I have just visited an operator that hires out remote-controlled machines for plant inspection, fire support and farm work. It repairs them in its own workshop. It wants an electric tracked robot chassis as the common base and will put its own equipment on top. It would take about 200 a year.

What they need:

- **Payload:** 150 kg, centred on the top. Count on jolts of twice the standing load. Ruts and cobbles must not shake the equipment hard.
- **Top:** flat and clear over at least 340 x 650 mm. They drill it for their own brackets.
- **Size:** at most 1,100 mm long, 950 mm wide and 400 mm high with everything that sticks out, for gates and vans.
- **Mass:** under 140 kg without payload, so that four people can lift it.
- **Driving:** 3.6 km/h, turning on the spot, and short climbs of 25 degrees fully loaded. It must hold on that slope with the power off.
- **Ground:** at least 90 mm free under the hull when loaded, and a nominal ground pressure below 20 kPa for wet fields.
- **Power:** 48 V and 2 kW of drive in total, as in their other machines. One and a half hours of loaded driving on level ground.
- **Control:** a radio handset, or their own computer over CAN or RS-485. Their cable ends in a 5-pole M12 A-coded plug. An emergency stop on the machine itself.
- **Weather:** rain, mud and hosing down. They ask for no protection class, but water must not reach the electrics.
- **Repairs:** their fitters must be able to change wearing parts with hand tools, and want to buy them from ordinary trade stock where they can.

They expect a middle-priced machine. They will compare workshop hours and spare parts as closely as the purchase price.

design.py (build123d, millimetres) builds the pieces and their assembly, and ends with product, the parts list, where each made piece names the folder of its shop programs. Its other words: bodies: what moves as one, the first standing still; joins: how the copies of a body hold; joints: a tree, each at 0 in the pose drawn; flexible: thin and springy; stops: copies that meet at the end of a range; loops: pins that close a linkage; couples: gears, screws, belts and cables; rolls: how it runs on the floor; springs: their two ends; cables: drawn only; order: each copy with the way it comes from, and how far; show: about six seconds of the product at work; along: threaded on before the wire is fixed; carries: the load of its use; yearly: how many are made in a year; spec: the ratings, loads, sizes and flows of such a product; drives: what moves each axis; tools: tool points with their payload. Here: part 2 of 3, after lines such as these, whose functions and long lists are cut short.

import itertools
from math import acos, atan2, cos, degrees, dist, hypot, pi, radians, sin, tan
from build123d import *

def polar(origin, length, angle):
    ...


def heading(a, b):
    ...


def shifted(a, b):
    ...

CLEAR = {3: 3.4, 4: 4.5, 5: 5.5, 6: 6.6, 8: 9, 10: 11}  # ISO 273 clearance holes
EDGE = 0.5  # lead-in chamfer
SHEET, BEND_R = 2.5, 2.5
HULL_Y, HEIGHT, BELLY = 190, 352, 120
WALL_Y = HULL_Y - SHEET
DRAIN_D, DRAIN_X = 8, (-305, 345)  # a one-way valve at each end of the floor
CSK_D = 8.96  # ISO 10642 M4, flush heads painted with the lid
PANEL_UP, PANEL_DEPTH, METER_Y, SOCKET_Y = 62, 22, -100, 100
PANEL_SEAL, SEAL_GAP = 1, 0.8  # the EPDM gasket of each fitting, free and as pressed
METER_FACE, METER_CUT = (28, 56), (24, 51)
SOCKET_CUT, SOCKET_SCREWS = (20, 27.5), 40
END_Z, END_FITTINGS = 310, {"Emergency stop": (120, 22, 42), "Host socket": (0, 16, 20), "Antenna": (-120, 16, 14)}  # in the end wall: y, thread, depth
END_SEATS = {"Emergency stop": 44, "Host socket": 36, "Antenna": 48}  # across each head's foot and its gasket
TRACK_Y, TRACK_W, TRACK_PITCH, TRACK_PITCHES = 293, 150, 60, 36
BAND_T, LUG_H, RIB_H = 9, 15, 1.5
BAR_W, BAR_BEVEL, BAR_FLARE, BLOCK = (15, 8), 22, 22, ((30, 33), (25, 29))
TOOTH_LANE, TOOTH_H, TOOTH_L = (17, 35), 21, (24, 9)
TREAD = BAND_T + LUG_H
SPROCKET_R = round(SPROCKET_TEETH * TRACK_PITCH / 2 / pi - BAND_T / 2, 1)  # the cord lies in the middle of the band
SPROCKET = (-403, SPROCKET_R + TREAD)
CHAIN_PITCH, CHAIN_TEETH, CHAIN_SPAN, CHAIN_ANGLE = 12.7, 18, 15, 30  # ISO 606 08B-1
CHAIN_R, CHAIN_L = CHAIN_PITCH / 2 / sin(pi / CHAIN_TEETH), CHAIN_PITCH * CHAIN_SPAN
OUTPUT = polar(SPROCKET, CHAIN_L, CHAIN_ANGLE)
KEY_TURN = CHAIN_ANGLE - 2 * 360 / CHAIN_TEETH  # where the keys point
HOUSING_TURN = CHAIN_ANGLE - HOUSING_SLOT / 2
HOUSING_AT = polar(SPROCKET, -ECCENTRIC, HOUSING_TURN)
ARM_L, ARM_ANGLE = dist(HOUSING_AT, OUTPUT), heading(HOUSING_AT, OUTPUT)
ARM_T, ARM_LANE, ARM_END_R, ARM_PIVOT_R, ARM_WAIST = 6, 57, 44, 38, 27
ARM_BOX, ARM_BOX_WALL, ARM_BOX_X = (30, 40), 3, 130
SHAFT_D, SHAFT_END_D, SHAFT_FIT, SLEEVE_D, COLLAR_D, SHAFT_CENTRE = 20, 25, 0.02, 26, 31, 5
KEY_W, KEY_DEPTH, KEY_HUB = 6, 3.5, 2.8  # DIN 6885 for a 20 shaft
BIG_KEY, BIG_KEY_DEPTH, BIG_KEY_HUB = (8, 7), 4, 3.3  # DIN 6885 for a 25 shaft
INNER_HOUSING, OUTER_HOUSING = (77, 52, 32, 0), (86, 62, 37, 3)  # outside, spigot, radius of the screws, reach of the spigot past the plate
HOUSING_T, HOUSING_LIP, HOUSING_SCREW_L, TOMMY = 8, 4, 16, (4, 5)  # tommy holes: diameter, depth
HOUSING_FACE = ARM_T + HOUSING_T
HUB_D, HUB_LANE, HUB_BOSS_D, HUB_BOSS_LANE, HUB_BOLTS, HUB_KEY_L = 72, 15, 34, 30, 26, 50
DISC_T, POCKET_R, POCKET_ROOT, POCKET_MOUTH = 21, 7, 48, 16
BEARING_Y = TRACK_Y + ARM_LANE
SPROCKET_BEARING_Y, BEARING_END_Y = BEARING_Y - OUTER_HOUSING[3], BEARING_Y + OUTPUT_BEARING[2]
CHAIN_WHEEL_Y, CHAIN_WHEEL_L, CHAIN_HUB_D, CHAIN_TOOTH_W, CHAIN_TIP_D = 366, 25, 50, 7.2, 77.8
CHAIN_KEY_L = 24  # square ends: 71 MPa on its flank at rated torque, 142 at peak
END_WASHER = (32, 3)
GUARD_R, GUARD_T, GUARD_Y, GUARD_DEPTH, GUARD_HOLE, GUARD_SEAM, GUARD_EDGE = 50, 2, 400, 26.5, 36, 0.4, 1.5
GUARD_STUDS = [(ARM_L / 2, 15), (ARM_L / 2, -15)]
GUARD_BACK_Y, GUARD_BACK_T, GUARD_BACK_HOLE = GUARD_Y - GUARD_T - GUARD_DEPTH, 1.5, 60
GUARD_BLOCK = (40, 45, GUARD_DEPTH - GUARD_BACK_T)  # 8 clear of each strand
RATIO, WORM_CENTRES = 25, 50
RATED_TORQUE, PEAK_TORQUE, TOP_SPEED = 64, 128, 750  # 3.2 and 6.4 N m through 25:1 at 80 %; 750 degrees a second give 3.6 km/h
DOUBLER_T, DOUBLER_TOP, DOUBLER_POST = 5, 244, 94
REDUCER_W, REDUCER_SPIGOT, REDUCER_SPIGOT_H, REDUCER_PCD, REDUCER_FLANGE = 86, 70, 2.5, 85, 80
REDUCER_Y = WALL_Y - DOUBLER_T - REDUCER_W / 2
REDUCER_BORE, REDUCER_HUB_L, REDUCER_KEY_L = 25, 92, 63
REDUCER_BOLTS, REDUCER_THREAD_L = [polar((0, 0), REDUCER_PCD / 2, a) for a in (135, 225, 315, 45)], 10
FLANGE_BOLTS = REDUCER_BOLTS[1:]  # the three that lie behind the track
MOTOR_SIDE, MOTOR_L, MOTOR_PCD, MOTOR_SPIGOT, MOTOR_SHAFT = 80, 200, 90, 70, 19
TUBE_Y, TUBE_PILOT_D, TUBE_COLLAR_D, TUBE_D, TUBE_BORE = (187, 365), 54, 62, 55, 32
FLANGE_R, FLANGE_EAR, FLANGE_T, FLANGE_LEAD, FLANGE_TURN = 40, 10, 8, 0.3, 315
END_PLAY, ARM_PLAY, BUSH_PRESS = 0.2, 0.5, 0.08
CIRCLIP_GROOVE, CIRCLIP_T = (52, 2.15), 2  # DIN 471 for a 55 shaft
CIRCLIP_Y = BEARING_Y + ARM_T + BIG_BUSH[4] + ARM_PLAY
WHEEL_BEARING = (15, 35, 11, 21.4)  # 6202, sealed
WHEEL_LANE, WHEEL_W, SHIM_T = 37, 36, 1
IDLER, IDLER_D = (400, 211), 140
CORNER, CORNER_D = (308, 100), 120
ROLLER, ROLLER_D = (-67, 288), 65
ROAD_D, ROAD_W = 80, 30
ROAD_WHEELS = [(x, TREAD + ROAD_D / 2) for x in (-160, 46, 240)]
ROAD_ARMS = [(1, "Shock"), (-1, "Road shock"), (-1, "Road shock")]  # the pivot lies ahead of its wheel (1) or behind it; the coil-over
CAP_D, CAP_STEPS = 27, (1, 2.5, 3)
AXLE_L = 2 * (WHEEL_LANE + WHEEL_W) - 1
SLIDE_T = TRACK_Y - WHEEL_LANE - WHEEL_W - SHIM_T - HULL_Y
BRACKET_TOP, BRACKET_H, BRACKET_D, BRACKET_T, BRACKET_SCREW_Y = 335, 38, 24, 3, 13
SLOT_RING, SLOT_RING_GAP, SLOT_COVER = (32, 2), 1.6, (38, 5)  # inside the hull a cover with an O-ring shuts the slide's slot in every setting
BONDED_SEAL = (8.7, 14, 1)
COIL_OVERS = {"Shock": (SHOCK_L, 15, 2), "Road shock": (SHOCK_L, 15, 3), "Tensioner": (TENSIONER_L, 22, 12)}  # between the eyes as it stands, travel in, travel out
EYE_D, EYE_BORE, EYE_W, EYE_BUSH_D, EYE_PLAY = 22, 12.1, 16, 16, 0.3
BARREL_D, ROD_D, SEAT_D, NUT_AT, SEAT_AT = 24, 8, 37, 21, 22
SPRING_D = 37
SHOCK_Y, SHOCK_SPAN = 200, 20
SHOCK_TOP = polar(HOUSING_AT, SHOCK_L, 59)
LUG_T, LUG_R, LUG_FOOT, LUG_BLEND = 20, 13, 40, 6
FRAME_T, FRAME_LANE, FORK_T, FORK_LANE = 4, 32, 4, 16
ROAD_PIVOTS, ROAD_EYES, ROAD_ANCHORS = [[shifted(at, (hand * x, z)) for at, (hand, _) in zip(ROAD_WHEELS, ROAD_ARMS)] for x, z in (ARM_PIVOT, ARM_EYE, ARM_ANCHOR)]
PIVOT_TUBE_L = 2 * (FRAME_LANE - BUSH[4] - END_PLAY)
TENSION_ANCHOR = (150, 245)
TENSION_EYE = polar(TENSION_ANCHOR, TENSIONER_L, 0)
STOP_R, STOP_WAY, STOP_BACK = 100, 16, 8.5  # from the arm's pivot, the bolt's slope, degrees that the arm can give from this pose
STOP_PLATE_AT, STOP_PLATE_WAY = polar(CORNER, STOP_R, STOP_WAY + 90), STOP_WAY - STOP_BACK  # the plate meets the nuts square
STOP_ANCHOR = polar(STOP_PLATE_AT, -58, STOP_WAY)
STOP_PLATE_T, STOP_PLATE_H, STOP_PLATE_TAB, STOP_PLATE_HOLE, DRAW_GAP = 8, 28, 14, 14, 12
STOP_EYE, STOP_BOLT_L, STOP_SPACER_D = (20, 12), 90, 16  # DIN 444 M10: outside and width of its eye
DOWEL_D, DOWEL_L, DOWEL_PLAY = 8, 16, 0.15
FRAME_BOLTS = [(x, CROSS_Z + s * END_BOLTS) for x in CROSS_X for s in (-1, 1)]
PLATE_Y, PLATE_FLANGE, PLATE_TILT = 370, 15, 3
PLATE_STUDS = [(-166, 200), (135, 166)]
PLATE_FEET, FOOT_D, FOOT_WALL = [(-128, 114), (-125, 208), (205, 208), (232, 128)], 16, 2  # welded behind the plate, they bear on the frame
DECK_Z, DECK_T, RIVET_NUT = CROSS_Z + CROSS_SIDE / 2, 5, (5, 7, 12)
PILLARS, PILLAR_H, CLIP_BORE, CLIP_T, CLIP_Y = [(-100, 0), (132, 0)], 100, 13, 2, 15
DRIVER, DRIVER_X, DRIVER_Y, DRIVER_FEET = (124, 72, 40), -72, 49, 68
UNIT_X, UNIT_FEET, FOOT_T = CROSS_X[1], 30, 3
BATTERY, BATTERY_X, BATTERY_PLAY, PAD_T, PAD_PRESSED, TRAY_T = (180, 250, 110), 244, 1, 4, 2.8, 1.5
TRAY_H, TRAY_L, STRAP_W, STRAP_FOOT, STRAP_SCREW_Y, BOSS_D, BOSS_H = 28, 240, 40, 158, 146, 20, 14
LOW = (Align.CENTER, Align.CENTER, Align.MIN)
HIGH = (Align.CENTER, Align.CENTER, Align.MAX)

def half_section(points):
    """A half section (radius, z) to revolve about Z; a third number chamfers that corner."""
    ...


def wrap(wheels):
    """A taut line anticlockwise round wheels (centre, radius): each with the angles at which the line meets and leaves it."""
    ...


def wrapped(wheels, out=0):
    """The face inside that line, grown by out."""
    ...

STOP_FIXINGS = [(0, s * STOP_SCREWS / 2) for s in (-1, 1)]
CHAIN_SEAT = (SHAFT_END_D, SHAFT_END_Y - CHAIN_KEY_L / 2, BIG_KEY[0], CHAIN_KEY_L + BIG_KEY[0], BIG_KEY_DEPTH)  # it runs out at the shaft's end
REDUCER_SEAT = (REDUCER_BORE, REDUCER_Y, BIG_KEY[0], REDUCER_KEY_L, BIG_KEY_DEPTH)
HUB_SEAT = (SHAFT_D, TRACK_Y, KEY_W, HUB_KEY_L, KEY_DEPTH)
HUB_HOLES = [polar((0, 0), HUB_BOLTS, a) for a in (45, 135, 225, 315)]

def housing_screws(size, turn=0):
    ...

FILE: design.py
def make_strap_boss():
    with BuildPart() as boss:
        revolve(half_section([(3, 0), (BOSS_D / 2, 0, EDGE), (BOSS_D / 2, BOSS_H, EDGE), (3, BOSS_H)]), Axis.Z)
    return boss.part


def make_battery_pad():
    with BuildPart() as pad:
        with BuildSketch():
            RectangleRounded(STRAP_W, TRAY_L - 10, 3)
        extrude(amount=PAD_T)
    return pad.part


# ---------------------------------------------------------------- bought units

TRACK_WHEELS = [(SPROCKET, SPROCKET_R), (ROAD_WHEELS[-1], ROAD_D / 2), (CORNER, CORNER_D / 2), (IDLER, IDLER_D / 2), (ROLLER, ROLLER_D / 2)]


def track_pitches():
    """(point on the band's inner face, outward angle) at each half pitch, from the tooth at the sprocket's far side."""
    arcs, cord, runs = wrap(TRACK_WHEELS), BAND_T / 2, []
    for (c, r, meets, leaves), (c2, r2, meets2, _) in zip(arcs, arcs[1:] + arcs[:1]):
        runs += [(radians(leaves - meets) * (r + cord), c, r, meets, True), (dist(polar(c, r, leaves), polar(c2, r2, meets2)), c, r, leaves, False)]
    loop, first = sum(run[0] for run in runs), radians((180 + KEY_TURN - arcs[0][2]) % 360) * (SPROCKET_R + cord)
    for k in range(2 * TRACK_PITCHES):
        s = (first + k * loop / TRACK_PITCHES / 2) % loop
        for length, c, r, angle, curved in runs:
            if s < length:
                angle += degrees(s / (r + cord)) * curved
                yield polar(polar(c, r, angle), 0 if curved else s, angle + 90), angle
                break
            s -= length


def frustum(low, high, z0, z1, y=0, lean=0):
    """A tapered block between two rectangles, the first centred at y and the second lean further on."""
    foot, top = [[(i * size[0] / 2, at + j * size[1] / 2, z) for i, j in ((-1, -1), (1, -1), (1, 1), (-1, 1))] for size, at, z in ((low, y, z0), (high, y + lean, z1))]
    sides = [[foot[k - 1], foot[k], top[k], top[k - 1]] for k in range(4)]
    return Solid(Shell([Face(Wire.make_polygon(corners)) for corners in (foot[::-1], top, *sides)]))


def make_track():
    """Natural rubber on steel cord; a steel insert lies in each pair of guide teeth."""
    root, width, crest = BAND_T - 4, TOOTH_LANE[1] - TOOTH_LANE[0], TRACK_W - 2 * BAR_BEVEL
    with BuildPart() as pitch:
        add(frustum((BAR_W[0], crest + 4), (BAR_W[1], crest), root, TREAD - 0.5))
        for s in (-1, 1):  # each end of the bar fans out as it falls to the track's edge
            foot, y = (BAR_FLARE, BAR_BEVEL + 2), s * (crest + BAR_BEVEL - 4) / 2
            add([frustum(foot, foot, root, BAND_T + RIB_H, y), frustum(foot, (BAR_W[1] + 1, 3), BAND_T + RIB_H, TREAD - 1, y, s * crest / 2 - y)])
        add(frustum(*BLOCK, root, TREAD))
        add([frustum((TOOTH_L[1], width - 6), (TOOTH_L[0], width), -TOOTH_H, 2, s * sum(TOOTH_LANE) / 2) for s in (-1, 1)])
    with BuildPart() as ribs:
        with Locations((-5.5, 0, root), (5.5, 0, root)):
            Box(7, TRACK_W - 4, BAND_T + RIB_H - root, align=LOW)
    places = [Pos(x, 0, z) * Rot(0, 90 - angle, 0) for (x, z), angle in track_pitches()]
    with BuildPart() as track:
        extrude(Plane.XZ * (wrapped(TRACK_WHEELS, BAND_T) - wrapped(TRACK_WHEELS)), amount=TRACK_W / 2, both=True)
        add([p * solid for p in places[::2] for solid in pitch.solids()] + [p * solid for p in places[1::2] for solid in ribs.solids()])
        split(bisect_by=Plane.XY)  # the ground flattens the lugs that roll onto it
    return track.part


def make_chain():
    """ISO 606 08B-1, 48 links, from the sprocket's axis along X; the connecting link's clip faces the hull."""
    step = 360 / CHAIN_TEETH
    half = [polar((0, 0), CHAIN_R, 90 + k * step) for k in range(CHAIN_TEETH // 2)] + [(k * CHAIN_PITCH, -CHAIN_R) for k in range(CHAIN_SPAN)]
    pins = half + [(CHAIN_L - x, -y) for x, y in half]
    links = [Location(((a[0] + b[0]) / 2, (a[1] + b[1]) / 2), heading(a, b)) for a, b in zip(pins, pins[1:] + pins[:1])]
    with BuildPart() as chain:
        for at, these, h in ((3.9, links[::2], 11.8), (5.5, links[1::2], 10.4)):
            with BuildSketch(Plane.XY.offset(at), Plane.XY.offset(-at - 1.6)):
                with Locations(*these):
                    SlotCenterToCenter(CHAIN_PITCH, h)
            extrude(amount=1.6, clean=False)
        with BuildSketch():
            with Locations(*pins):
                Circle(8.5 / 2)
        extrude(amount=3.9, both=True, clean=False)
    return chain.part


def make_chain_wheel():
    with BuildPart() as wheel_:
        with BuildSketch(Plane.XY.offset(CHAIN_WHEEL_L)):
            Circle(CHAIN_TIP_D / 2)
            with PolarLocations(0, CHAIN_TEETH, start_angle=180 / CHAIN_TEETH):
                add(wrapped([((CHAIN_R, 0), 4.35), ((CHAIN_R + 5, 0), 6.2)]), mode=Mode.SUBTRACT)
        extrude(amount=-CHAIN_TOOTH_W)
        Cylinder(CHAIN_HUB_D / 2, CHAIN_WHEEL_L, align=LOW)
        Hole(SHAFT_END_D / 2)
        Box(SHAFT_END_D / 2 + BIG_KEY_HUB, BIG_KEY[0], CHAIN_WHEEL_L, align=(Align.MIN, Align.CENTER, Align.MIN), mode=Mode.SUBTRACT)
    return wheel_.part


def make_shock_body(length, inward, outward):
    """From its eye along Z; the eye's axis is Y."""
    mouth = length - SEAT_AT - inward - 2
    with BuildPart() as body:
        revolve(half_section([(0, 7), (7, 7), (7, 11), (BARREL_D / 2, NUT_AT - 6), (BARREL_D / 2, mouth, 2), (ROD_D / 2 + 0.05, mouth), (ROD_D / 2 + 0.05, mouth - 4),
                              (9, mouth - 4), (9, mouth - 9 - inward - outward), (0, mouth - 9 - inward - outward)]), Axis.Z)
        with BuildSketch(Plane.XY.offset(NUT_AT)):  # preload nut
            Circle(SEAT_D / 2 + 1)
            with PolarLocations(SEAT_D / 2 + 2, 8):
                Circle(4, mode=Mode.SUBTRACT)
        extrude(amount=-6)
        Cylinder(EYE_D / 2, EYE_W, rotation=(90, 0, 0))
        Cylinder(EYE_BORE / 2, EYE_D, rotation=(90, 0, 0), mode=Mode.SUBTRACT)
    return body.part


def make_shock_rod(length, inward, outward):
    seat = length - SEAT_AT
    piston = seat - inward - 6 - outward
    with BuildPart() as rod:
        revolve(half_section([(0, piston - 5), (8.95, piston - 5), (8.95, piston), (ROD_D / 2, piston), (ROD_D / 2, seat), (SEAT_D / 2, seat), (SEAT_D / 2, seat + 3),
                              (7, seat + 6), (7, length - 7), (0, length - 7)]), Axis.Z)
        with Locations((0, 0, length)):
            Cylinder(EYE_D / 2, EYE_W, rotation=(90, 0, 0))
            Cylinder(EYE_BORE / 2, EYE_D, rotation=(90, 0, 0), mode=Mode.SUBTRACT)
    return rod.part


def make_shock_spring(length, wire, turns):
    rise, r = length - SEAT_AT - NUT_AT - wire, (SPRING_D - wire) / 2
    coil = Edge.make_helix(rise / turns, rise, r, center=(0, 0, NUT_AT + wire / 2))
    with BuildPart() as spring:
        with BuildSketch(Plane(coil @ 0, z_dir=coil % 0)):
            Circle(wire / 2)
        sweep(path=coil, is_frenet=True)
    return spring.part


ACROSS = (90, 0, 0)  # a cylinder along Y
WORM_AXIS = Plane((0, 0, WORM_CENTRES), x_dir=(0, 1, 0), z_dir=(1, 0, 0))
MOTOR_HOLES = [polar((0, 0), MOTOR_PCD / 2, a) for a in (45, 135, 225, 315)]


def make_reducer_case():
    """About its output axis, Y; the motor's flange faces +X."""
    with BuildPart() as case:
        with BuildSketch(Plane.XZ):
            with Locations((0, 12)):
                RectangleRounded(120, 144, 10)
        extrude(amount=REDUCER_W / 2 - 7, both=True)
        Cylinder(52, REDUCER_W, rotation=ACROSS)
        Cylinder(REDUCER_SPIGOT / 2, REDUCER_W + 2 * REDUCER_SPIGOT_H, rotation=ACROSS)
        with BuildSketch(WORM_AXIS.offset(REDUCER_FLANGE)):
            RectangleRounded(MOTOR_SIDE, MOTOR_SIDE, 6)
        extrude(amount=-12)
        with Locations(WORM_AXIS):
            Cylinder(28, REDUCER_FLANGE, align=LOW)
            with Locations((0, 0, -52)):
                Cylinder(16.1, 108.1, align=LOW, mode=Mode.SUBTRACT)
            Cylinder(14.1, REDUCER_FLANGE, align=LOW, mode=Mode.SUBTRACT)
        with Locations(WORM_AXIS.offset(REDUCER_FLANGE)):
            Cylinder(MOTOR_SPIGOT / 2 + 0.02, 3.5, align=HIGH, mode=Mode.SUBTRACT)
            with Locations(*MOTOR_HOLES):
                Cylinder(6 / 2, 12, align=HIGH, mode=Mode.SUBTRACT)
        Cylinder(20.05, REDUCER_HUB_L, rotation=ACROSS, mode=Mode.SUBTRACT)
        Cylinder(41, 24.2, rotation=ACROSS, mode=Mode.SUBTRACT)
        with BuildSketch(Plane.XZ.offset(REDUCER_W / 2 - 7), Plane.XZ.offset(-REDUCER_W / 2 + 7)):
            with Locations(*REDUCER_BOLTS):
                Circle(8 / 2)
        extrude(amount=7, both=True, mode=Mode.SUBTRACT)
    return case.part


def make_reducer_wheel():
    """The worm wheel on its hollow shaft, along Z."""
    with BuildPart() as wheel_:
        Cylinder(20, REDUCER_HUB_L)
        Cylinder(40, 24)
        Hole(REDUCER_BORE / 2)
        Box(REDUCER_BORE / 2 + BIG_KEY_HUB, BIG_KEY[0], REDUCER_HUB_L, align=(Align.MIN, Align.CENTER, Align.CENTER), mode=Mode.SUBTRACT)
    return wheel_.part


def make_reducer_worm():
    """Along Z, from the output's axis toward the motor."""
    mouth, r = REDUCER_FLANGE - 4, MOTOR_SHAFT / 2
    with BuildPart() as worm:
        revolve(half_section([(0, -51.9), (16, -51.9), (16, -38), (9.5, -38), (9.5, 38), (16, 38), (16, 56), (14, 56), (14, mouth), (r, mouth), (r, mouth - 33), (0, mouth - 33)]), Axis.Z)
        with Locations((0, 0, mouth)):
            Box(r + KEY_HUB, KEY_W, 33, align=(Align.MIN, Align.CENTER, Align.MAX), mode=Mode.SUBTRACT)
    return worm.part


PLUGS = {"Brake": 8, "Key": 9, "Signal": 10, "12 V": 11, "Hall": 12, "Charge": 14, "Power": 20, "Phase": 22}  # each duty has its own width, so no plug fits another's socket
TERMINAL_H, SOCKET_WALL, PLUG_IN, PLUG_HEAD, PLUG_GRIP = 8, 1.5, 6, 8, 0.04
MOTOR_PLUGS = {"phases": (105, "Phase"), "brake": (150, "Brake"), "hall": (182, "Hall")}  # along the motor, plug


def keyed_square(size):
    h = size / 2
    return Face(Wire.make_polygon([(-h, -h), (h, -h), (h, 0.6 * h), (0.6 * h, h), (-h, h)]))


def terminal_block(kind, root=0):
    """The keyed socket for a plug, or a covered screw terminal of a width, standing on Z = 0."""
    size = PLUGS.get(kind, kind)
    with BuildPart() as block:
        extrude(Pos(0, 0, -root) * keyed_square(size), amount=root + TERMINAL_H)
        if kind in PLUGS:
            extrude(Pos(0, 0, TERMINAL_H) * keyed_square(size - 2 * SOCKET_WALL), amount=-PLUG_IN, mode=Mode.SUBTRACT)
    return block.part


def make_plug(kind):
    size = PLUGS[kind]
    with BuildPart() as plug:
        extrude(keyed_square(size - 2 * SOCKET_WALL + PLUG_GRIP), amount=-PLUG_IN)
        chamfer(plug.edges().group_by(Axis.Z)[0], EDGE)
        extrude(keyed_square(size), amount=PLUG_HEAD, taper=8)
    return plug.part


def motor_socket(name):
    return Pos(0, MOTOR_SIDE / 2, MOTOR_PLUGS[name][0]) * Rot(-90, 0, 0)


def make_motor_stator():
    """Along Z from its flange, plugs toward +Y: stator, spring-applied brake, Hall sensor cover."""
    with BuildPart() as motor:
        with BuildSketch():
            RectangleRounded(MOTOR_SIDE, MOTOR_SIDE, 6)
        extrude(amount=10)
        for start, end, side in ((10, 128, MOTOR_SIDE), (128, 130, MOTOR_SIDE - 3), (130, 168, MOTOR_SIDE), (168, MOTOR_L, MOTOR_SIDE - 6)):
            with BuildSketch(Plane.XY.offset(start)) as section:
                Rectangle(side, side)
                chamfer(section.vertices(), 25 - (MOTOR_SIDE - side))
            extrude(amount=end - start)
        Cylinder(MOTOR_SPIGOT / 2, 3, align=HIGH)
        add([motor_socket(name) * terminal_block(kind, 4) for name, (_, kind) in MOTOR_PLUGS.items()])
        with Locations(*MOTOR_HOLES):
            Hole(CLEAR[6] / 2)
        revolve(half_section([(0, -3), (10.05, -3), (10.05, 19.9), (22.5, 19.9), (22.5, 110.1), (10.05, 110.1), (10.05, 135.9), (30, 135.9), (30, 142.1), (10.05, 142.1), (10.05, 186), (0, 186)]),
                Axis.Z, mode=Mode.SUBTRACT)
    return motor.part


def make_motor_rotor():
    """Keyed shaft, magnets and brake disc."""
    r = MOTOR_SHAFT / 2 - 0.01
    with BuildPart() as rotor:
        revolve(half_section([(0, -35), (r, -35, EDGE), (r, -3), (10, -3), (10, 20), (22, 20), (22, 110), (10, 110), (10, 136), (29, 136), (29, 142), (10, 142), (10, 185), (0, 185)]), Axis.Z)
        with Locations((0, 0, -8)):
            Box(r + 2.5, KEY_W, 25, align=(Align.MIN, Align.CENTER, Align.MAX))
    return rotor.part


# Terminals of the electric units: name: (x, y, plug or width of a screw terminal) on top of the case
TERMINALS = {
    "Motor driver": {"phases": (-46, 0, "Phase"), "brake": (-24, 0, "Brake"), "hall": (-8, 0, "Hall"), "signal": (50, 0, "Signal"), "power": (22, 22, "Power"), "key": (50, -22, "Key")},
    "Contactor": {"in": (-10, -10, 18), "out": (-10, 10, 18), "coil": (14, 0, "12 V")},
    "Fuse box": {"in": (-15, 10, 14), "out": (15, 10, 14), "control": (16, -10, "Key"), "socket": (-16, -10, "Charge"), "charge": (0, -10, "Charge")},
    "Converter": {"plus": (-16, 14, "Key"), "minus": (16, -14, "Key"), "meter": (0, -14, "Key"), "keys": (-16, -14, "Key"), "out": (16, 14, "12 V")},
    "Receiver": {"out": (-14, 0, "Signal"), "antenna": (14, 0, 8)},
    "Battery": {"plus": (-62, 110, 20), "minus": (-62, -80, 24), "charge": (-62, 60, "Charge")},
}
CASES = {"Motor driver": DRIVER, "Contactor": (46, 46, 52), "Fuse box": (48, 40, 22), "Converter": (48, 50, 24), "Receiver": (46, 26, 15), "Battery": BATTERY}


def electric_unit(name, feet=0):
    """A case with keyed sockets on top and, if it has feet, two M4 holes along X."""
    length, width, height = CASES[name]
    with BuildPart() as unit:
        with BuildSketch():
            RectangleRounded(length, width, 3)
        extrude(amount=height)
        if feet:
            with BuildSketch():
                RectangleRounded(2 * feet + 12, min(width, 40), 3)
                with Locations((-feet, 0), (feet, 0)):
                    Circle(CLEAR[4] / 2, mode=Mode.SUBTRACT)
            extrude(amount=FOOT_T)
        add([Pos(x, y, height) * terminal_block(kind) for x, y, kind in TERMINALS[name].values()])
    return unit.part


def panel_gasket(outline, opening, screws=(), d=0):
    with BuildPart() as gasket:
        with BuildSketch():
            add(outline)
            add(opening, mode=Mode.SUBTRACT)
            for at in screws:
                with Locations(at):
                    Circle(d / 2, mode=Mode.SUBTRACT)
        extrude(amount=PANEL_SEAL)
    return gasket.part


def make_meter():
    face = SEAL_GAP + 2.5
    with BuildPart() as meter:
        with BuildSketch(Plane.XY.offset(SEAL_GAP)):
            RectangleRounded(*METER_FACE, 1.5)
        extrude(amount=face - SEAL_GAP)
        with Locations((0, 0, face)):
            Box(METER_FACE[0] - 10, METER_FACE[1] - 26, 0.8, align=HIGH, mode=Mode.SUBTRACT)
        with Locations(*[(0, s * (METER_FACE[1] / 2 - y), face) for s in (-1, 1) for y in (4, 8.5)]):  # ribs at both ends of the bezel
            Box(METER_FACE[0] - 4, 2, 0.6, align=LOW)
        with Locations((0, 0, SEAL_GAP)):
            Box(METER_CUT[0] - 0.2, METER_CUT[1] - 0.2, PANEL_DEPTH + SEAL_GAP, align=HIGH)
        with Locations((0, 0, -SHEET - 0.05)):  # catches
            add(frustum((10, METER_CUT[1] - 0.4), (10, METER_CUT[1] + 1), -8, 0))
    return meter.part


def make_meter_gasket():
    return panel_gasket(RectangleRounded(*METER_FACE, 1.5), Rectangle(METER_CUT[0] - 0.2, METER_CUT[1] - 0.2))


SOCKET_EARS, SOCKET_BODY, SOCKET_FACE = [(0, s * SOCKET_SCREWS / 2) for s in (-1, 1)], (SOCKET_CUT[0] - 0.4, SOCKET_CUT[1] - 0.4, 2), SEAL_GAP + 3
SOCKET_FLANGE = [(SOCKET_EARS[0], 5), ((7.5, -11), 5), ((7.5, 11), 5), (SOCKET_EARS[1], 5), ((-7.5, 11), 5), ((-7.5, -11), 5)]


def make_charge_socket():
    with BuildPart() as socket:
        with BuildSketch(Plane.XY.offset(SEAL_GAP)):
            add(wrapped(SOCKET_FLANGE))
            with Locations(*SOCKET_EARS):
                Circle(CLEAR[3] / 2, mode=Mode.SUBTRACT)
        extrude(amount=SOCKET_FACE - SEAL_GAP)
        with BuildSketch(Plane.XY.offset(SOCKET_FACE)):  # rubber cap
            RectangleRounded(22, 30, 4)
        extrude(amount=5, taper=10)
        with Locations((11, 0, SOCKET_FACE), (-11, 0, SOCKET_FACE + 2)):  # its hinge and its pull tab
            Box(8, 14, 2, align=LOW)
        with BuildSketch(Plane.XY.offset(SEAL_GAP)):
            RectangleRounded(*SOCKET_BODY)
        extrude(amount=-PANEL_DEPTH - SEAL_GAP)
    return socket.part


def make_socket_gasket():
    return panel_gasket(wrapped(SOCKET_FLANGE), RectangleRounded(*SOCKET_BODY), SOCKET_EARS, 3)


STOP_FLANGE, STOP_SEAT, STOP_BARREL, STOP_DEPTH, STOP_LEADS = (30, 58, 10), -SHEET - SEAL_GAP, 22, 40, 5


def make_stop_button():
    """The on and off switch: behind the panel, its button flush with it."""
    with BuildPart() as switch:
        with BuildSketch(Plane.XY.offset(STOP_SEAT)):
            RectangleRounded(*STOP_FLANGE[:2], 5)
            with Locations(*STOP_FIXINGS):
                Circle(4 / 2, mode=Mode.SUBTRACT)
        extrude(amount=-STOP_FLANGE[2])
        Cylinder(STOP_BARREL / 2, STOP_DEPTH, align=HIGH)
        with BuildSketch():
            Circle(8.5)
            Circle(8, mode=Mode.SUBTRACT)
        extrude(amount=-2, mode=Mode.SUBTRACT)
    return switch.part


def make_switch_gasket():
    return panel_gasket(RectangleRounded(*STOP_FLANGE[:2], 5), Circle(STOP_BARREL / 2), STOP_FIXINGS, 4)


def make_drain_valve():
    """Pushed up into the floor; its lips hang below Z = 0, and open only outward."""
    r = DRAIN_D / 2
    with BuildPart() as valve:
        revolve(half_section([(0, -7), (1.5, -7), (r, -2), (r + 3, -2, EDGE), (r + 3, 0), (r + 0.1, 0), (r + 0.1, SHEET), (r + 0.6, SHEET), (r - 0.4, SHEET + 1.2),
                              (r - 1.4, SHEET + 1.2), (r - 1.4, -2), (0, -6.4)]), Axis.Z)
    return valve.part


def end_fitting(name, foot, head):
    """A head that bears on its gasket, on a threaded barrel; head: its corners, from the top of its foot outward."""
    _, thread, depth = END_FITTINGS[name]
    corners = [(thread / 2, 0), (END_SEATS[name] / 2, 0), (END_SEATS[name] / 2, foot, EDGE), *head, (0, head[-1][1])]
    with BuildPart() as fitting:
        revolve(half_section([(0, -depth), (thread / 2, -depth, 1), *[(r, z + SEAL_GAP, *c) for r, z, *c in corners]]), Axis.Z)
    return fitting.part


def make_emergency_stop():
    return end_fitting("Emergency stop", 3, [(15, 3), (15, 10, 1), (10, 10), (10, 19), (20, 19, 1), (20, 27), (17, 30.5), (10, 32)])


def make_host_socket():
    return end_fitting("Host socket", 4, [(6, 4), (6, 7), (7.5, 7), (7.5, 17, 1)])


def make_antenna():
    return end_fitting("Antenna", 12, [(22, 17), (16, 19)])


def make_end_gasket(name):
    return ring(END_FITTINGS[name][1], END_SEATS[name], PANEL_SEAL)


FITTING_NUTS = {16: (20, 4), 22: (27, 5)}  # across flats, height


def make_fitting_nut(d):
    with BuildPart() as part:
        add(hexagon(*FITTING_NUTS[d]))
        Hole(d / 2)
    return part.part


def make_cable_pillar():
    with BuildPart() as pillar:
        add(hexagon(10, PILLAR_H))
        Cylinder(5 / 2, DECK_T, align=HIGH)
        with Locations((0, 0, PILLAR_H)):
            Cylinder(5 / 2, 20, align=HIGH, mode=Mode.SUBTRACT)
    return pillar.part


def make_cable_clip():
    with BuildPart() as clip:
        with BuildSketch(Plane.YZ):
            with Locations((-6, 0)):
                Rectangle(CLIP_Y + 6, CLIP_T, align=Align.MIN)
            with Locations((CLIP_Y, CLIP_T + CLIP_BORE / 2)):
                Circle(CLIP_T + CLIP_BORE / 2)
                Circle(CLIP_BORE / 2, mode=Mode.SUBTRACT)
        extrude(amount=6, both=True)
        Hole(CLEAR[5] / 2)
    return clip.part


# ---------------------------------------------------------------- standard parts

HEAD = {3: (5.5, 2.5), 4: (7, 3), 5: (8.5, 4), 6: (10, 5), 8: (13, 6), 10: (16, 8)}  # ISO 4762: head, key
BUTTON = {3: (5.7, 1.65, 2), 4: (7.6, 2.2, 2.5), 8: (14, 4.4, 5)}  # ISO 7380: head, height, key
NUT = {3: (5.5, 2.4, 0), 8: (13, 6.8, 9.2), 10: (16, 8.4, 11.4)}  # across flats, height, height with a nylon insert
HEXAGON = {6: (10, 4), 8: (13, 5.3)}  # ISO 4017: across flats, height
WASHERS = {6: (6.4, 12, 1.6), 8: (8.4, 16, 1.6), 10: (10.5, 20, 2)}  # ISO 7089
WASHER_T, BIG_WASHER_T = WASHERS[8][2], WASHERS[10][2]


def screw(d, length, head, key=0):
    """A shank with the corners of a turned head; key: across the flats of its socket."""
    top = max(p[1] for p in head)
    with BuildPart() as part:
        revolve(half_section([(0, -length), (d / 2, -length, min(0.6, 0.12 * d)), *head, (0, top)]), Axis.Z)
        if key:
            with BuildSketch(Plane.XY.offset(top)):
                RegularPolygon(key / 2, 6, major_radius=False)
            extrude(amount=-0.6 * key, mode=Mode.SUBTRACT)
    return part.part


def socket_screw(d, length):
    return screw(d, length, [(d / 2, 0), (HEAD[d][0] / 2, 0), (HEAD[d][0] / 2, d, d / 10)], HEAD[d][1])


def button_screw(d, length):
    r, h = BUTTON[d][0] / 2, BUTTON[d][1]
    return screw(d, length, [(d / 2, 0), (r, 0), (r, 0.15 * h), (0.9 * r, 0.42 * h), (0.7 * r, 0.76 * h), (0.44 * r, h)], BUTTON[d][2])


def make_housing_screw():
    """ISO 7380-2 M6: the collar bridges its slot."""
    return screw(6, HOUSING_SCREW_L, [(3, 0), (6.8, 0), (6.8, 1.2, 0.3), (5, 1.2), (4, 2.5), (2.6, 3.3)], 4)


def countersunk_screw(length):
    return screw(4, length, [(2, 2 - CSK_D / 2), (CSK_D / 2, 0)], 2.5)


def hexagon(flats, height):
    with BuildPart() as part:
        with BuildSketch():
            RegularPolygon(flats / 2, 6, major_radius=False)
        extrude(amount=height)
        cone = flats * 0.06
        revolve(half_section([(0, 0), (flats / 2 - 0.1, 0), (flats * 0.6, cone), (flats * 0.6, height - cone), (flats / 2 - 0.1, height), (0, height)]), Axis.Z, mode=Mode.INTERSECT)
    return part.part


def hexagon_bolt(d, length):
    with BuildPart() as bolt:
        add([hexagon(*HEXAGON[d]), screw(d, length, [(d / 2, 0)])])
    return bolt.part


def make_stop_bolt():
    """From its eye along Z; the eye's axis is Y."""
    with BuildPart() as bolt:
        Cylinder(STOP_EYE[0] / 2, STOP_EYE[1], rotation=ACROSS)
        revolve(half_section([(0, 0), (5, 0), (5, STOP_BOLT_L, 0.6), (0, STOP_BOLT_L)]), Axis.Z)
        Cylinder(10.1 / 2, STOP_EYE[1], rotation=ACROSS, mode=Mode.SUBTRACT)
    return bolt.part


def make_dowel():
    with BuildPart() as dowel:
        revolve(half_section([(0, 0), (DOWEL_D / 2, 0, 0.8), (DOWEL_D / 2, DOWEL_L, 0.8), (0, DOWEL_L)]), Axis.Z)
    return dowel.part


def nut(d, locking=False):
    flats, height, crown = NUT[d]
    with BuildPart() as part:
        add(hexagon(flats, height))
        if locking:
            with Locations((0, 0, height)):
                Cone(0.47 * flats, 0.4 * flats, crown - height, align=LOW)
        Hole(d / 2)
    return part.part


def ring(bore, outside, length):
    with BuildPart() as part:
        Cylinder(outside / 2, length, align=LOW)
        Hole(bore / 2)
    return part.part


def inner_ring(bearing):
    return ring(bearing[0], bearing[3], bearing[2])


def outer_ring(bearing):
    _, outside, width, inner = bearing
    r, lip, seal = outside / 2, outside / 2 - 2.5, inner / 2 + 0.1
    with BuildPart() as part:
        revolve(half_section([(seal, 0.3), (lip, 0.3), (lip, 0), (r, 0), (r, width), (lip, width), (lip, width - 0.3), (seal, width - 0.3)]), Axis.Z)
    return part.part


def flanged_bush(bore, outside, length, flange, t):
    with BuildPart() as bush:
        revolve(half_section([(bore / 2, -t), (flange / 2, -t), (flange / 2, 0), ((outside + BUSH_PRESS) / 2, 0), ((outside + BUSH_PRESS) / 2, length - t, EDGE), (bore / 2, length - t)]), Axis.Z)
    return bush.part


def parallel_key(w, h, length):
    with BuildPart() as key:
        with BuildSketch(Plane.YZ):
            SlotOverall(length, w, rotation=90)
        extrude(amount=h)
    return key.part


def make_chain_key():
    with BuildPart() as key:
        Box(*BIG_KEY[::-1], CHAIN_KEY_L, align=(Align.MIN, Align.CENTER, Align.CENTER))
    return key.part

def make_circlip():
    with BuildPart() as clip:
        with BuildSketch():
            with Locations((-1, 0)):
                Circle(CIRCLIP_GROOVE[0] / 2 + 4.1)
            with Locations(*[(CIRCLIP_GROOVE[0] / 2 + 3.5, y) for y in (-5.5, 5.5)]):
                Circle(3.6)
                Circle(1.25, mode=Mode.SUBTRACT)
            Circle(CIRCLIP_GROOVE[0] / 2, mode=Mode.SUBTRACT)
            Rectangle(TUBE_D, 4, align=(Align.MIN, Align.CENTER), mode=Mode.SUBTRACT)
        extrude(amount=CIRCLIP_T)
    return clip.part


# ---------------------------------------------------------------- where the copies go

SIDES = {"right": -1, "left": 1}
Y_AXIS, UP = [0, 1, 0], [0, 0, 1]
PLACES, MOTORS, BODIES, AFTER_TRACK = {}, {}, {"hull": []}, {s: [] for s in SIDES.values()}
JOINS, JOINTS, STOPS, LOOPS, COUPLES, SPRINGS, DRIVES, GROUPS, ROLLING = [], [], [], [], [], [], [], [], []


def copy(piece, place, body="hull"):
    """Enters one more copy of a piece, and gives its name."""
    PLACES.setdefault(piece, []).append(place)
    name = f"{piece}-{len(PLACES[piece])}"
    BODIES.setdefault(body, []).append(name)
    return name


def point(s, at, y):
    return [at[0], s * y, at[1]]


def way(angle):
    return [cos(radians(angle)), 0, sin(radians(angle))]


def facing(s, at, y, out=1, turn=0):
    """On side s, y from the middle, with the piece's Z pointing outward (out = 1) or inward."""
    return Plane(point(s, at, y), x_dir=way(turn), z_dir=(0, s * out, 0)).location


def lane(s, at, offset, hand, out=1, turn=0):
    """As facing, offset from the track's middle toward its outer (hand = 1) or inner edge; out = 1 points away from that middle."""
    return facing(s, at, TRACK_Y + hand * offset, hand * out, turn)


def flat(s, at, y, t, turn=0, hand=1):
    """A plate t thick, drawn as seen from the right, from y outward; hand = -1 turns it over, end for end."""
    return Plane((at[0], s * y + t * (s + hand) / 2, at[1]), x_dir=way(turn + 90 - 90 * hand), z_dir=(0, -hand, 0)).location


def pair(piece, s, at, offset, t, body, hand=1):
    """Two plates, offset to each side of the track's middle: the inner one first."""
    return [copy(piece, flat(s, at, y, t, hand=hand), body) for y in (TRACK_Y - offset - t, TRACK_Y + offset)]


def along(s, at, angle):
    """In the track's middle, with the piece's Z at an angle and its Y across the robot."""
    return Plane(point(s, at, TRACK_Y), x_dir=way(angle + 90), z_dir=way(angle)).location


def put(copies, coming=None, travel=0):
    """A step of assembly; coming: a direction, or +1 or -1 for the Y axis."""
    step = {"put": [copies] if isinstance(copies, str) else list(copies)}
    if coming is not None:
        step.update({"from": [0, coming, 0] if isinstance(coming, int) else list(coming), "travel": travel})
    return step


def lowered(copy_, s, clear, ahead=0):
    """A step inside the hull: down through its mouth, back by ahead, and outward by clear."""
    return {"put": [copy_], "path": [[0, -s * clear, 0], *[[ahead, 0, 0]] * bool(ahead), [0, 0, 260]]}


def group(name, steps):
    GROUPS.append({"group": name, "steps": steps})
    return "@" + name


def join(kind, first, *others):
    JOINS.extend([first, other, kind] for other in others)


def hinge(name, on, at, axis=Y_AXIS, **more):
    JOINTS.append({"name": name, "type": "hinge", "on": on, "moves": name, "at": at, "axis": axis, **more})


def bearing(kind, place, fixed, turning, *pressed_into):
    """Both rings: the inner one on the body fixed to the shaft."""
    rings = [copy(f"{kind} bearing inner ring", place, fixed), copy(f"{kind} bearing outer ring", place, turning)]
    join("press", rings[1], *pressed_into)
    return rings


def bolted(s, at, half, bolt, d, body):
    """A bolt through the track's middle, its head half outside and its nut half inside."""
    return [put(copy(bolt, lane(s, at, half, 1), body), s, 100), put(copy(f"Lock nut M{d}", lane(s, at, half, -1), body), -s, 25)]


def eye_bushes(piece, s, at, y, span, body="hull"):
    """The steps that put in the inner and the outer half of the sleeve for a coil-over's eye."""
    return [put(copy(piece, facing(s, at, y + hand * span / 2, -hand), body), s * hand, 20) for hand in (-1, 1)]


def coil_over(name, s, y, barrel_end, rod_end, size):
    """Each end is (body, eye)."""
    (top_body, top), (foot_body, foot) = barrel_end, rod_end
    slope, (length, inward, outward) = heading(top, foot), COIL_OVERS[size]
    place = Pos(0, s * (y - TRACK_Y)) * along(s, top, slope)
    barrel, rod = f"{name} shock", f"{name} shock rod"
    parts = [copy(f"{size} barrel", place, barrel), copy(f"{size} rod", place, rod), copy(f"{size} spring", place, barrel)]
    hinge(barrel, top_body, point(s, top, y))
    JOINTS.append({"name": rod, "type": "slide", "on": barrel, "moves": rod, "at": point(s, top, y), "axis": way(slope), "range": [-inward, outward]})
    LOOPS.append({"between": [rod, foot_body], "at": point(s, foot, y), "axis": Y_AXIS})
    SPRINGS.append({"copy": parts[2], "from": [barrel, point(s, polar(top, NUT_AT, slope), y)], "to": [rod, point(s, polar(top, length - SEAT_AT, slope), y)]})
    return parts


def sprung_arm(name, s, pivot, eye, anchor, parts, size, back_stop=None):
    """A hinge that the ground or the track pushes against its coil-over; its travel ends where that is shut or fully open, or at a stop (angle, copies)."""
    a, b, (length, inward, outward) = dist(pivot, eye), dist(pivot, anchor), COIL_OVERS[size]
    spread = lambda c: degrees(acos((a * a + b * b - c * c) / (2 * a * b)))
    sense = 1 if sin(radians(heading(pivot, eye) - heading(pivot, anchor))) > 0 else -1
    shut, opened = [(round(sense * (spread(length) - spread(length + stroke)), 2), parts[:2]) for stroke in (-inward, outward)]
    ends = sorted([back_stop or shut, opened])
    hinge(name, "hull", point(s, pivot, TRACK_Y), range=[end for end, _ in ends], holds_by="load")
    STOPS.extend({"joint": name, "at": end, "between": copies} for end, copies in ends)


def free_wheel(name, piece, s, at, hand, on, kind="Wheel"):
    """One of a pair that runs outside the guide teeth, with its bearings and their spacer."""
    body = f"{name}, {'outer' if hand > 0 else 'inner'}"
    wheel_ = copy(piece, lane(s, at, WHEEL_LANE, hand), body)
    back, front = [bearing(kind, lane(s, at, WHEEL_LANE + k, hand), on, body, wheel_) for k in (0, WHEEL_W - WHEEL_BEARING[2])]
    spacer = copy("Wheel spacer", lane(s, at, WHEEL_LANE + WHEEL_BEARING[2], hand), on)
    hinge(body, on, point(s, at, TRACK_Y + hand * (WHEEL_LANE + WHEEL_W / 2)))
    ROLLING.append((s, body, wheel_, hand))
    return group(body, [put(wheel_), put(back, -s * hand, 15), put(spacer, s * hand, 30), put(front, s * hand, 15)])


def capped(s, at, hand, on, screw_="Axle screw"):
    face = WHEEL_LANE + WHEEL_W
    return [put(copy("Axle cap", lane(s, at, face, hand), on), s * hand, 10), put(copy(screw_, lane(s, at, face + sum(CAP_STEPS), hand), on), s * hand, 25)]


def wheel_pair(name, piece, s, at, on):
    """The outer wheel waits until the track is on."""
    steps = [put(copy("Wheel axle", lane(s, at, -AXLE_L / 2, 1), on), s, AXLE_L)]
    for hand, when in ((-1, steps), (1, AFTER_TRACK[s])):
        when += [put(copy("Shim", lane(s, at, WHEEL_LANE - SHIM_T, hand), on), s * hand, 45), put(free_wheel(name, piece, s, at, hand, on), s * hand, 45), *capped(s, at, hand, on)]
    return steps


def fork(name, piece, s, origin, pivot, sleeve_, hand=1):
    """Two plates welded to a bushed tube, and the sleeve that it turns on."""
    tube = copy("Pivot tube", lane(s, pivot, -PIVOT_TUBE_L / 2, 1), name)
    plates = pair(piece, s, origin, FORK_LANE, FORK_T, name, hand)
    bushes = [copy("Pivot bush", lane(s, pivot, PIVOT_TUBE_L / 2, end, -1), name) for end in (-1, 1)]
    join("weld", tube, *plates)
    join("press", tube, *bushes)
    welding = [put(tube), put(plates[0], -s, 20), put(plates[1], s, 20)]
    return plates, welding, [put(bushes[0], -s, 15), put(bushes[1], s, 15), put(copy(sleeve_, lane(s, pivot, -FRAME_LANE, 1)), s, 70)]


def hung(name, s, parts, eye, coming):
    """A coil-over's eye, bolted between the plates of its arm."""
    shock = group(f"{name} shock", [put(parts), *eye_bushes("Fork eye bush", s, eye, TRACK_Y, 2 * FORK_LANE, name)])
    return [put(shock, way(coming), 40), *bolted(s, eye, FORK_LANE + FORK_T, "Fork screw", 8, name)]


def road_arm(side, s, k):
    name, body = f"{side} road arm {k + 1}", f"{side} road wheel {k + 1}"
    at, pivot, eye, anchor, (ahead, size) = ROAD_WHEELS[k], ROAD_PIVOTS[k], ROAD_EYES[k], ROAD_ANCHORS[k], ROAD_ARMS[k]
    _, welding, bushing = fork(name, "Road arm plate", s, at, pivot, "Frame spacer", ahead)
    wheel_ = copy("Road wheel", lane(s, at, -ROAD_W / 2, 1), body)
    steps = [put(wheel_)]
    for hand in (-1, 1):
        steps += [put(bearing("Wheel", lane(s, at, ROAD_W / 2, hand, -1), name, body, wheel_), s * hand, 15), put(copy("Road wheel bush", lane(s, at, FORK_LANE, hand, -1), name), s * hand, 20)]
    parts = coil_over(name, s, TRACK_Y, ("hull", anchor), (name, eye), size)
    sprung_arm(name, s, pivot, eye, anchor, parts, size)
    hinge(body, name, point(s, at, TRACK_Y))
    ROLLING.append((s, body, wheel_, 0))
    return group(name, [*welding, *bushing, put(group(body, steps), way(heading(pivot, at)), 90), *bolted(s, at, FORK_LANE + FORK_T, "Fork screw", 8, name),
                        *hung(name, s, parts, eye, heading(eye, anchor))])


def tension_arm(side, s):
    """Swings the idler about the corner wheel's axle, as far back as the nuts on its stop bolt allow."""
    name, forward, back = f"{side} tension arm", way(STOP_WAY), way(STOP_WAY + 180)
    plates, welding, bushing = fork(name, "Tension arm plate", s, (0, 0), CORNER, "Corner sleeve")
    hub = copy("Idler hub", lane(s, IDLER, SHIM_T - WHEEL_LANE, 1), name)
    on_bolt = lambda piece, offset: copy(piece, along(s, STOP_PLATE_AT, STOP_WAY) * Pos(0, 0, offset))
    stop_plate = copy("Stop plate", along(s, STOP_PLATE_AT, STOP_PLATE_WAY) * Pos(0, 0, -STOP_PLATE_T / 2), name)
    join("weld", hub, *plates)
    join("weld", stop_plate, *plates)
    behind = -STOP_PLATE_T / 2 - STOP_R * sin(radians(STOP_BACK))
    stop_nuts, ahead = [on_bolt("Stop nut", behind - k * NUT[10][1]) for k in (2, 1)], STOP_PLATE_T / 2 + DRAW_GAP
    bolt = group(f"{side} stop bolt", [put(copy("Stop bolt", along(s, STOP_ANCHOR, STOP_WAY))), *[put(nut_, forward, STOP_BOLT_L) for nut_ in stop_nuts]])
    parts = coil_over(name, s, TRACK_Y, (name, TENSION_EYE), ("hull", TENSION_ANCHOR), "Tensioner")
    sprung_arm(name, s, CORNER, TENSION_EYE, TENSION_ANCHOR, parts, "Tensioner", (-STOP_BACK, [stop_plate, stop_nuts[1]]))
    arm = group(name, [*welding[:2], put(stop_plate, s, 10), welding[2], put(hub, s, 70), *bushing, *hung(name, s, parts, TENSION_EYE, 180)])
    return [put(arm, s, 140), put(bolt, back, 40), put(on_bolt("Washer M10", ahead), forward, 25), put(on_bolt("Lock nut M10", ahead + BIG_WASHER_T), forward, 25)]


def track_frame(side, s):
    """Stacked on the bench on the bolts that stand in its inner plate; then dowelled and bolted to the cross members."""
    inner, outer = pair("Frame plate", s, (0, 0), FRAME_LANE, FRAME_T, "hull")
    half, bolts = FRAME_LANE + FRAME_T, {10: [*ROAD_PIVOTS, STOP_ANCHOR], 8: [*ROAD_ANCHORS, TENSION_ANCHOR]}
    standing = lambda piece, places, offset, out=1: put([copy(piece, lane(s, at, offset, 1, out)) for at in places], s, 100)
    steps = [put(inner), *[put([copy(piece, lane(s, at, half, -1)) for at in places], -s, 140) for piece, places in (("Frame bolt", ROAD_PIVOTS), ("Anchor bolt", bolts[8]), ("Plate bolt", PLATE_STUDS))],
             *wheel_pair(f"{side} corner wheel", "Corner wheel", s, CORNER, "hull"), standing("Frame eye bush", bolts[8], -FRAME_LANE), *tension_arm(side, s),
             put(copy("Stop spacer", lane(s, STOP_ANCHOR, -FRAME_LANE, 1)), way(STOP_WAY + 180), 30), put(copy("Frame bolt", lane(s, STOP_ANCHOR, half, -1)), -s, 140)]
    steps += [put(road_arm(side, s, k), s, 100) for k in range(len(ROAD_WHEELS))]
    steps += [standing("Frame eye bush", bolts[8], FRAME_LANE, -1), standing("Stop spacer", [STOP_ANCHOR], FRAME_LANE, -1),
              standing("Frame post", FRAME_BOLTS, 0), standing("Stud spacer", PLATE_STUDS, -FRAME_LANE), put(outer, s, 70),
              *[standing(piece, bolts[d], half) for piece, d in (("Lock nut M10", 10), ("Black nut M8", 8))], *wheel_pair(f"{side} idler", "Idler wheel", s, IDLER, f"{side} tension arm")]
    return [put(group(f"{side} frame", steps), s, 200), standing("Washer M10", FRAME_BOLTS, half), standing("Frame bolt", FRAME_BOLTS, half + BIG_WASHER_T)]


def carrier_roller(side, s):
    """The screw in the bracket only draws the slide up, and is never tightened; another clamps it from inside the hull. It is listed as fixed"""
    name, top = f"{side} carrier roller", Pos(ROLLER[0], s * (HULL_Y + BRACKET_SCREW_Y), BRACKET_TOP)
    slide, axle_ = copy("Roller slide", facing(s, ROLLER, HULL_Y, turn=90 + 90 * s)), copy("Roller axle", facing(s, ROLLER, HULL_Y + 0.5))
    inside = facing(s, ROLLER, WALL_Y - DOUBLER_T, -1)
    cover = group(f"{side} slot cover", [put(copy("Slot cover", inside)), put(copy("Slot ring", inside * Pos(0, 0, SLOT_RING_GAP / 2)), s, 10)])
    steps = [put(slide, s, 40), put(axle_, s, 40), lowered(cover, s, 40), lowered(copy("Bonded seal", inside * Pos(0, 0, SLOT_COVER[1])), s, 40),
             lowered(copy("Clamp screw", inside * Pos(0, 0, SLOT_COVER[1] + BONDED_SEAL[2])), s, 60),
             put(copy("Washer M8", top), UP, 10), put(copy("Lift screw", top * Pos(0, 0, WASHER_T)), UP, 40),
             put(copy("Shim", facing(s, ROLLER, HULL_Y + SLIDE_T)), s, 160), put(free_wheel(name, "Carrier roller", s, ROLLER, -1, "hull", "Roller"), s, 160),
             put(copy("Roller spacer", lane(s, ROLLER, -WHEEL_LANE, 1)), s, 120)]
    AFTER_TRACK[s] += [put(free_wheel(name, "Carrier roller", s, ROLLER, 1, "hull", "Roller"), s, 45), *capped(s, ROLLER, 1, "hull", "End screw")]
    return steps


def keyed(piece, shaft_place, seat, body, coming=way(KEY_TURN), travel=12):
    d, z, _, _, depth = seat
    return put(copy(piece, shaft_place * Pos(d / 2 - depth, 0, z), body), coming, travel)


def gearmotor(side, s):
    """Motor and reducer inside the hull, the output shaft, and the tube that carries it across the track."""
    rotor_body, body = f"{side} motor", f"{side} output"
    origin = Pos(point(s, OUTPUT, REDUCER_Y))
    flange, axis = origin * WORM_AXIS.offset(REDUCER_FLANGE).location, facing(s, OUTPUT, 0, turn=KEY_TURN)
    case, worm = copy("Reducer case", origin), copy("Reducer worm", origin * WORM_AXIS.location, rotor_body)
    wheel_ = copy("Reducer wheel", axis * Pos(0, 0, REDUCER_Y), body)
    motor = [copy("Motor stator", flange), copy("Motor rotor", flange, rotor_body)]
    MOTORS[side] = motor[0], flange
    unit = group(f"{side} gearmotor", [put([case, worm, wheel_]), put(motor, way(0), 45),
                                       put([copy("Motor screw", flange * Pos(x, y, 10)) for x, y in MOTOR_HOLES], way(0), 25)])
    spindle, rings = copy("Output shaft", axis, body), bearing("Output", axis * Pos(0, 0, BEARING_Y), body, "hull")
    shaft = group(f"{side} output shaft", [put(spindle), keyed("Reducer key", axis, REDUCER_SEAT, body)])
    tube, seal = copy("Shaft tube", axis), copy("Shaft seal", axis * Pos(0, 0, TUBE_Y[0]))
    plate = copy("Tube flange", facing(s, OUTPUT, HULL_Y + FLANGE_T, -1, FLANGE_TURN))
    join("weld", tube, plate)
    join("press", tube, seal)
    join("press", spindle, rings[0])
    join("glue", plate, f"Hull side-{list(SIDES).index(side) + 1}")  # anaerobic flange sealant
    housing_ = group(f"{side} shaft tube", [put(tube), put(plate, -s, 15), put(seal, -s, 10), put(shaft, -s, 215), put(rings, s, 45)])
    hinge(body, "hull", point(s, OUTPUT, REDUCER_Y))
    hinge(rotor_body, "hull", list(flange.position), way(0))
    COUPLES.append({"follows": rotor_body, "drive": body, "ratio": RATIO, "between": [worm, wheel_], "unit": True})
    DRIVES.append({"joint": body, "by": motor, "rated": RATED_TORQUE, "peak": PEAK_TORQUE, "speed": TOP_SPEED, "brake": True})
    hub_face = REDUCER_Y - REDUCER_HUB_L / 2
    return [lowered(unit, s, 35, 72), put(housing_, s, 110),
            put([copy("Flange screw", facing(s, shifted(OUTPUT, p), HULL_Y + FLANGE_T)) for p in FLANGE_BOLTS], s, 30),
            lowered(copy("End washer", facing(s, OUTPUT, hub_face, -1), body), s, 20, 40),
            lowered(copy("End screw", facing(s, OUTPUT, hub_face - END_WASHER[1], -1), body), s, 30, 40)]


def on_arm(p):
    return polar(polar(HOUSING_AT, p[0], ARM_ANGLE), p[1], ARM_ANGLE + 90)


def drive_arm(side, s):
    """The arm with its sprocket, slid onto the shaft tube and hung on its coil-over."""
    name, body, axis = f"{side} drive arm", f"{side} sprocket", facing(s, SPROCKET, 0, turn=KEY_TURN)
    plates = [copy(piece, flat(s, HOUSING_AT, y, ARM_T, ARM_ANGLE), name) for piece, y in (("Drive arm plate", TRACK_Y - ARM_LANE - ARM_T), ("Outer arm plate", BEARING_Y))]
    web = copy("Drive arm web", lane(s, on_arm((ARM_BOX_X, 0)), -ARM_LANE, 1, turn=ARM_ANGLE), name)
    bushes = [copy("Arm bush", lane(s, OUTPUT, ARM_LANE + ARM_T, hand, -1), name) for hand in (-1, 1)]
    join("weld", web, *plates)
    for plate, bush in zip(plates, bushes):
        join("press", plate, bush)
    discs = {hand: copy("Sprocket disc", lane(s, SPROCKET, HUB_LANE, hand, turn=KEY_TURN), body) for hand in (-1, 1)}
    discs[0] = copy("Sprocket guide", lane(s, SPROCKET, 0.1 - HUB_LANE, 1), body)
    holes, face = [polar(SPROCKET, HUB_BOLTS, KEY_TURN + heading((0, 0), p)) for p in HUB_HOLES], HUB_LANE + DISC_T
    steps = [put(copy("Sprocket hub", axis * Pos(0, 0, TRACK_Y), body)), put(discs[0], -s, 50), put(discs[-1], -s, 20), put(discs[1], s, 20)]
    steps += [put([copy("Washer M8", lane(s, at, face, hand), body) for at in holes], s * hand, 10) for hand in (-1, 1)]
    steps += [step for at in holes for step in bolted(s, at, face + WASHER_T, "Anchor bolt", 8, body)]
    sprocket = group(body, steps)
    spindle, housings, screws = copy("Sprocket shaft", axis, body), {}, []
    for hand, piece, size, kind, fixings in ((-1, "Bearing cap", INNER_HOUSING, "Drive", [("Housing screw", 0)]),
                                             (1, "Bearing housing", OUTER_HOUSING, "Sprocket", [("Washer M6", 0), ("Adjusting screw", WASHERS[6][2])])):  # a spanner reaches these behind the guard
        place = lane(s, HOUSING_AT, ARM_LANE, hand, turn=HOUSING_TURN)
        seat = copy(piece, place, name)
        rings = bearing(kind, lane(s, SPROCKET, ARM_LANE - size[3], hand), body, name, seat)
        join("press" if hand > 0 else "glue", spindle, rings[0])  # the 6004 slides on last, and takes bearing retainer
        housings[hand] = put(group(f"{side} {piece.lower()}", [put(seat), put(rings, -s * hand, 18)]), s * hand, 50)
        screws += [put([copy(part, place * Pos(x, y, HOUSING_FACE + z), name) for x, y in housing_screws(size)], s * hand, 20) for part, z in fixings]
    shaft = group(f"{body} shaft", [put(spindle), housings[1], keyed("Hub key", axis, HUB_SEAT, body)])
    steps = [put(web), put(plates[0], -s, 10), put(plates[1], s, 10), put(bushes[0], -s, 12), put(bushes[1], s, 12),
             put([copy("Guard bolt", facing(s, on_arm(p), BEARING_Y, -1), name) for p in GUARD_STUDS], -s, 70),
             put(sprocket, way(180 + ARM_ANGLE), 130), put(shaft, s, 140), put(copy("Hub sleeve", lane(s, SPROCKET, HUB_BOSS_LANE, -1), body), -s, 45), housings[-1], *screws]
    clip = copy("Circlip", facing(s, OUTPUT, CIRCLIP_Y))
    join("snap", clip, f"Shaft tube-{len(PLACES['Shaft tube'])}")
    parts = coil_over(name, s, SHOCK_Y, ("hull", SHOCK_TOP), (name, HOUSING_AT), "Shock")
    shock = group(f"{name} shock", [put(parts), *eye_bushes("Lug eye bush", s, SHOCK_TOP, SHOCK_Y, SHOCK_SPAN), *eye_bushes("Lug eye bush", s, HOUSING_AT, SHOCK_Y, SHOCK_SPAN, name)])
    sprung_arm(name, s, OUTPUT, HOUSING_AT, SHOCK_TOP, parts, "Shock")
    hinge(body, name, point(s, SPROCKET, TRACK_Y))
    return discs, [put(group(name, steps), s, 160), put(clip, s, 40), put(shock, way(150), 90), put(copy("Lug bolt", facing(s, SHOCK_TOP, SHOCK_Y + SHOCK_SPAN / 2)), s, 65),
                   put(copy("Washer M8", facing(s, SHOCK_TOP, HULL_Y - LUG_T, -1)), -s, 25), put(copy("Black nut M8", facing(s, SHOCK_TOP, HULL_Y - LUG_T - WASHER_T, -1)), -s, 25),
                   put(copy("Washer M8", facing(s, HOUSING_AT, HULL_Y, -1), name), -s, 10), put(copy("Post screw", facing(s, HOUSING_AT, HULL_Y - WASHER_T, -1), name), -s, 40)]


def nutted(s, places, y, body):
    return [put([copy("Washer M8", facing(s, at, y), body) for at in places], s, 25), put([copy("Black nut M8", facing(s, at, y + WASHER_T), body) for at in places], s, 25)]


def outboard(side, s, discs):
    """Track, side plate, chain drive and guard."""
    arm, track = f"{side} drive arm", copy("Track", Pos(0, s * TRACK_Y, 0))
    plate = copy(f"{side.title()} side plate", flat(s, (0, 0), PLATE_Y - SHEET, SHEET))
    feet, studs = [copy("Plate foot", lane(s, at, FRAME_LANE + FRAME_T, 1)) for at in PLATE_FEET], [on_arm(p) for p in GUARD_STUDS]
    join("weld", plate, *feet)
    steps = [{"put": [track], "in_place": "wound"},  # endless: it is hooked over the sprocket and flexed on from the side
             *AFTER_TRACK[s], put([copy("Plate standoff", lane(s, at, FRAME_LANE + FRAME_T, 1)) for at in PLATE_STUDS], s, 65),
             put(group(f"{side} side plate", [put(plate), put(feet, -s, 20)]), s, 60), *nutted(s, PLATE_STUDS, PLATE_Y, "hull"),
             put([copy("Guard spacer", facing(s, at, BEARING_Y + ARM_T), arm) for at in studs], s, 65),
             put(copy("Guard back", flat(s, HOUSING_AT, GUARD_BACK_Y, GUARD_BACK_T, ARM_ANGLE), arm), s, 50)]
    wheels = []
    for at, body in ((OUTPUT, f"{side} output"), (SPROCKET, f"{side} sprocket")):
        axis, face = facing(s, at, 0, turn=KEY_TURN), CHAIN_WHEEL_Y + CHAIN_WHEEL_L
        wheels.append(copy("Chain wheel", axis * Pos(0, 0, CHAIN_WHEEL_Y), body))
        steps += [put(copy("Chain spacer", axis * Pos(0, 0, BEARING_END_Y), body), s, 35), keyed("Chain key", axis, CHAIN_SEAT, body, s, 30), put(wheels[-1], s, 30),
                  put(copy("End washer", axis * Pos(0, 0, face), body), s, 10), put(copy("End screw", axis * Pos(0, 0, face + END_WASHER[1]), body), s, 25)]
    chain = copy("Chain", flat(s, SPROCKET, CHAIN_WHEEL_Y + CHAIN_WHEEL_L - CHAIN_TOOTH_W / 2, 0, CHAIN_ANGLE), arm)
    COUPLES.append({"follows": f"{side} sprocket", "drive": f"{side} output", "between": wheels[::-1], "belt": chain})
    for wheel_side, body, wheel_, hand in ROLLING:
        if wheel_side == s:
            COUPLES.append({"follows": body, "drive": f"{side} sprocket", "between": [wheel_, discs[hand]], "belt": track})
    face = copy("Guard face", facing(s, HOUSING_AT, GUARD_Y - GUARD_T, turn=ARM_ANGLE), arm)
    rim = copy("Guard rim", flat(s, HOUSING_AT, GUARD_BACK_Y, GUARD_DEPTH, ARM_ANGLE), arm)
    join("weld", face, rim)
    block = copy("Guard block", flat(s, HOUSING_AT, GUARD_BACK_Y + GUARD_BACK_T, GUARD_BLOCK[2], ARM_ANGLE), arm)
    return steps + [{"put": [chain], "in_place": "opened"}, put(block, s, 50),
                    put(group(f"{side} guard", [put(face), put(rim, -s, 10)]), s, 45), *nutted(s, studs, GUARD_Y, arm)]
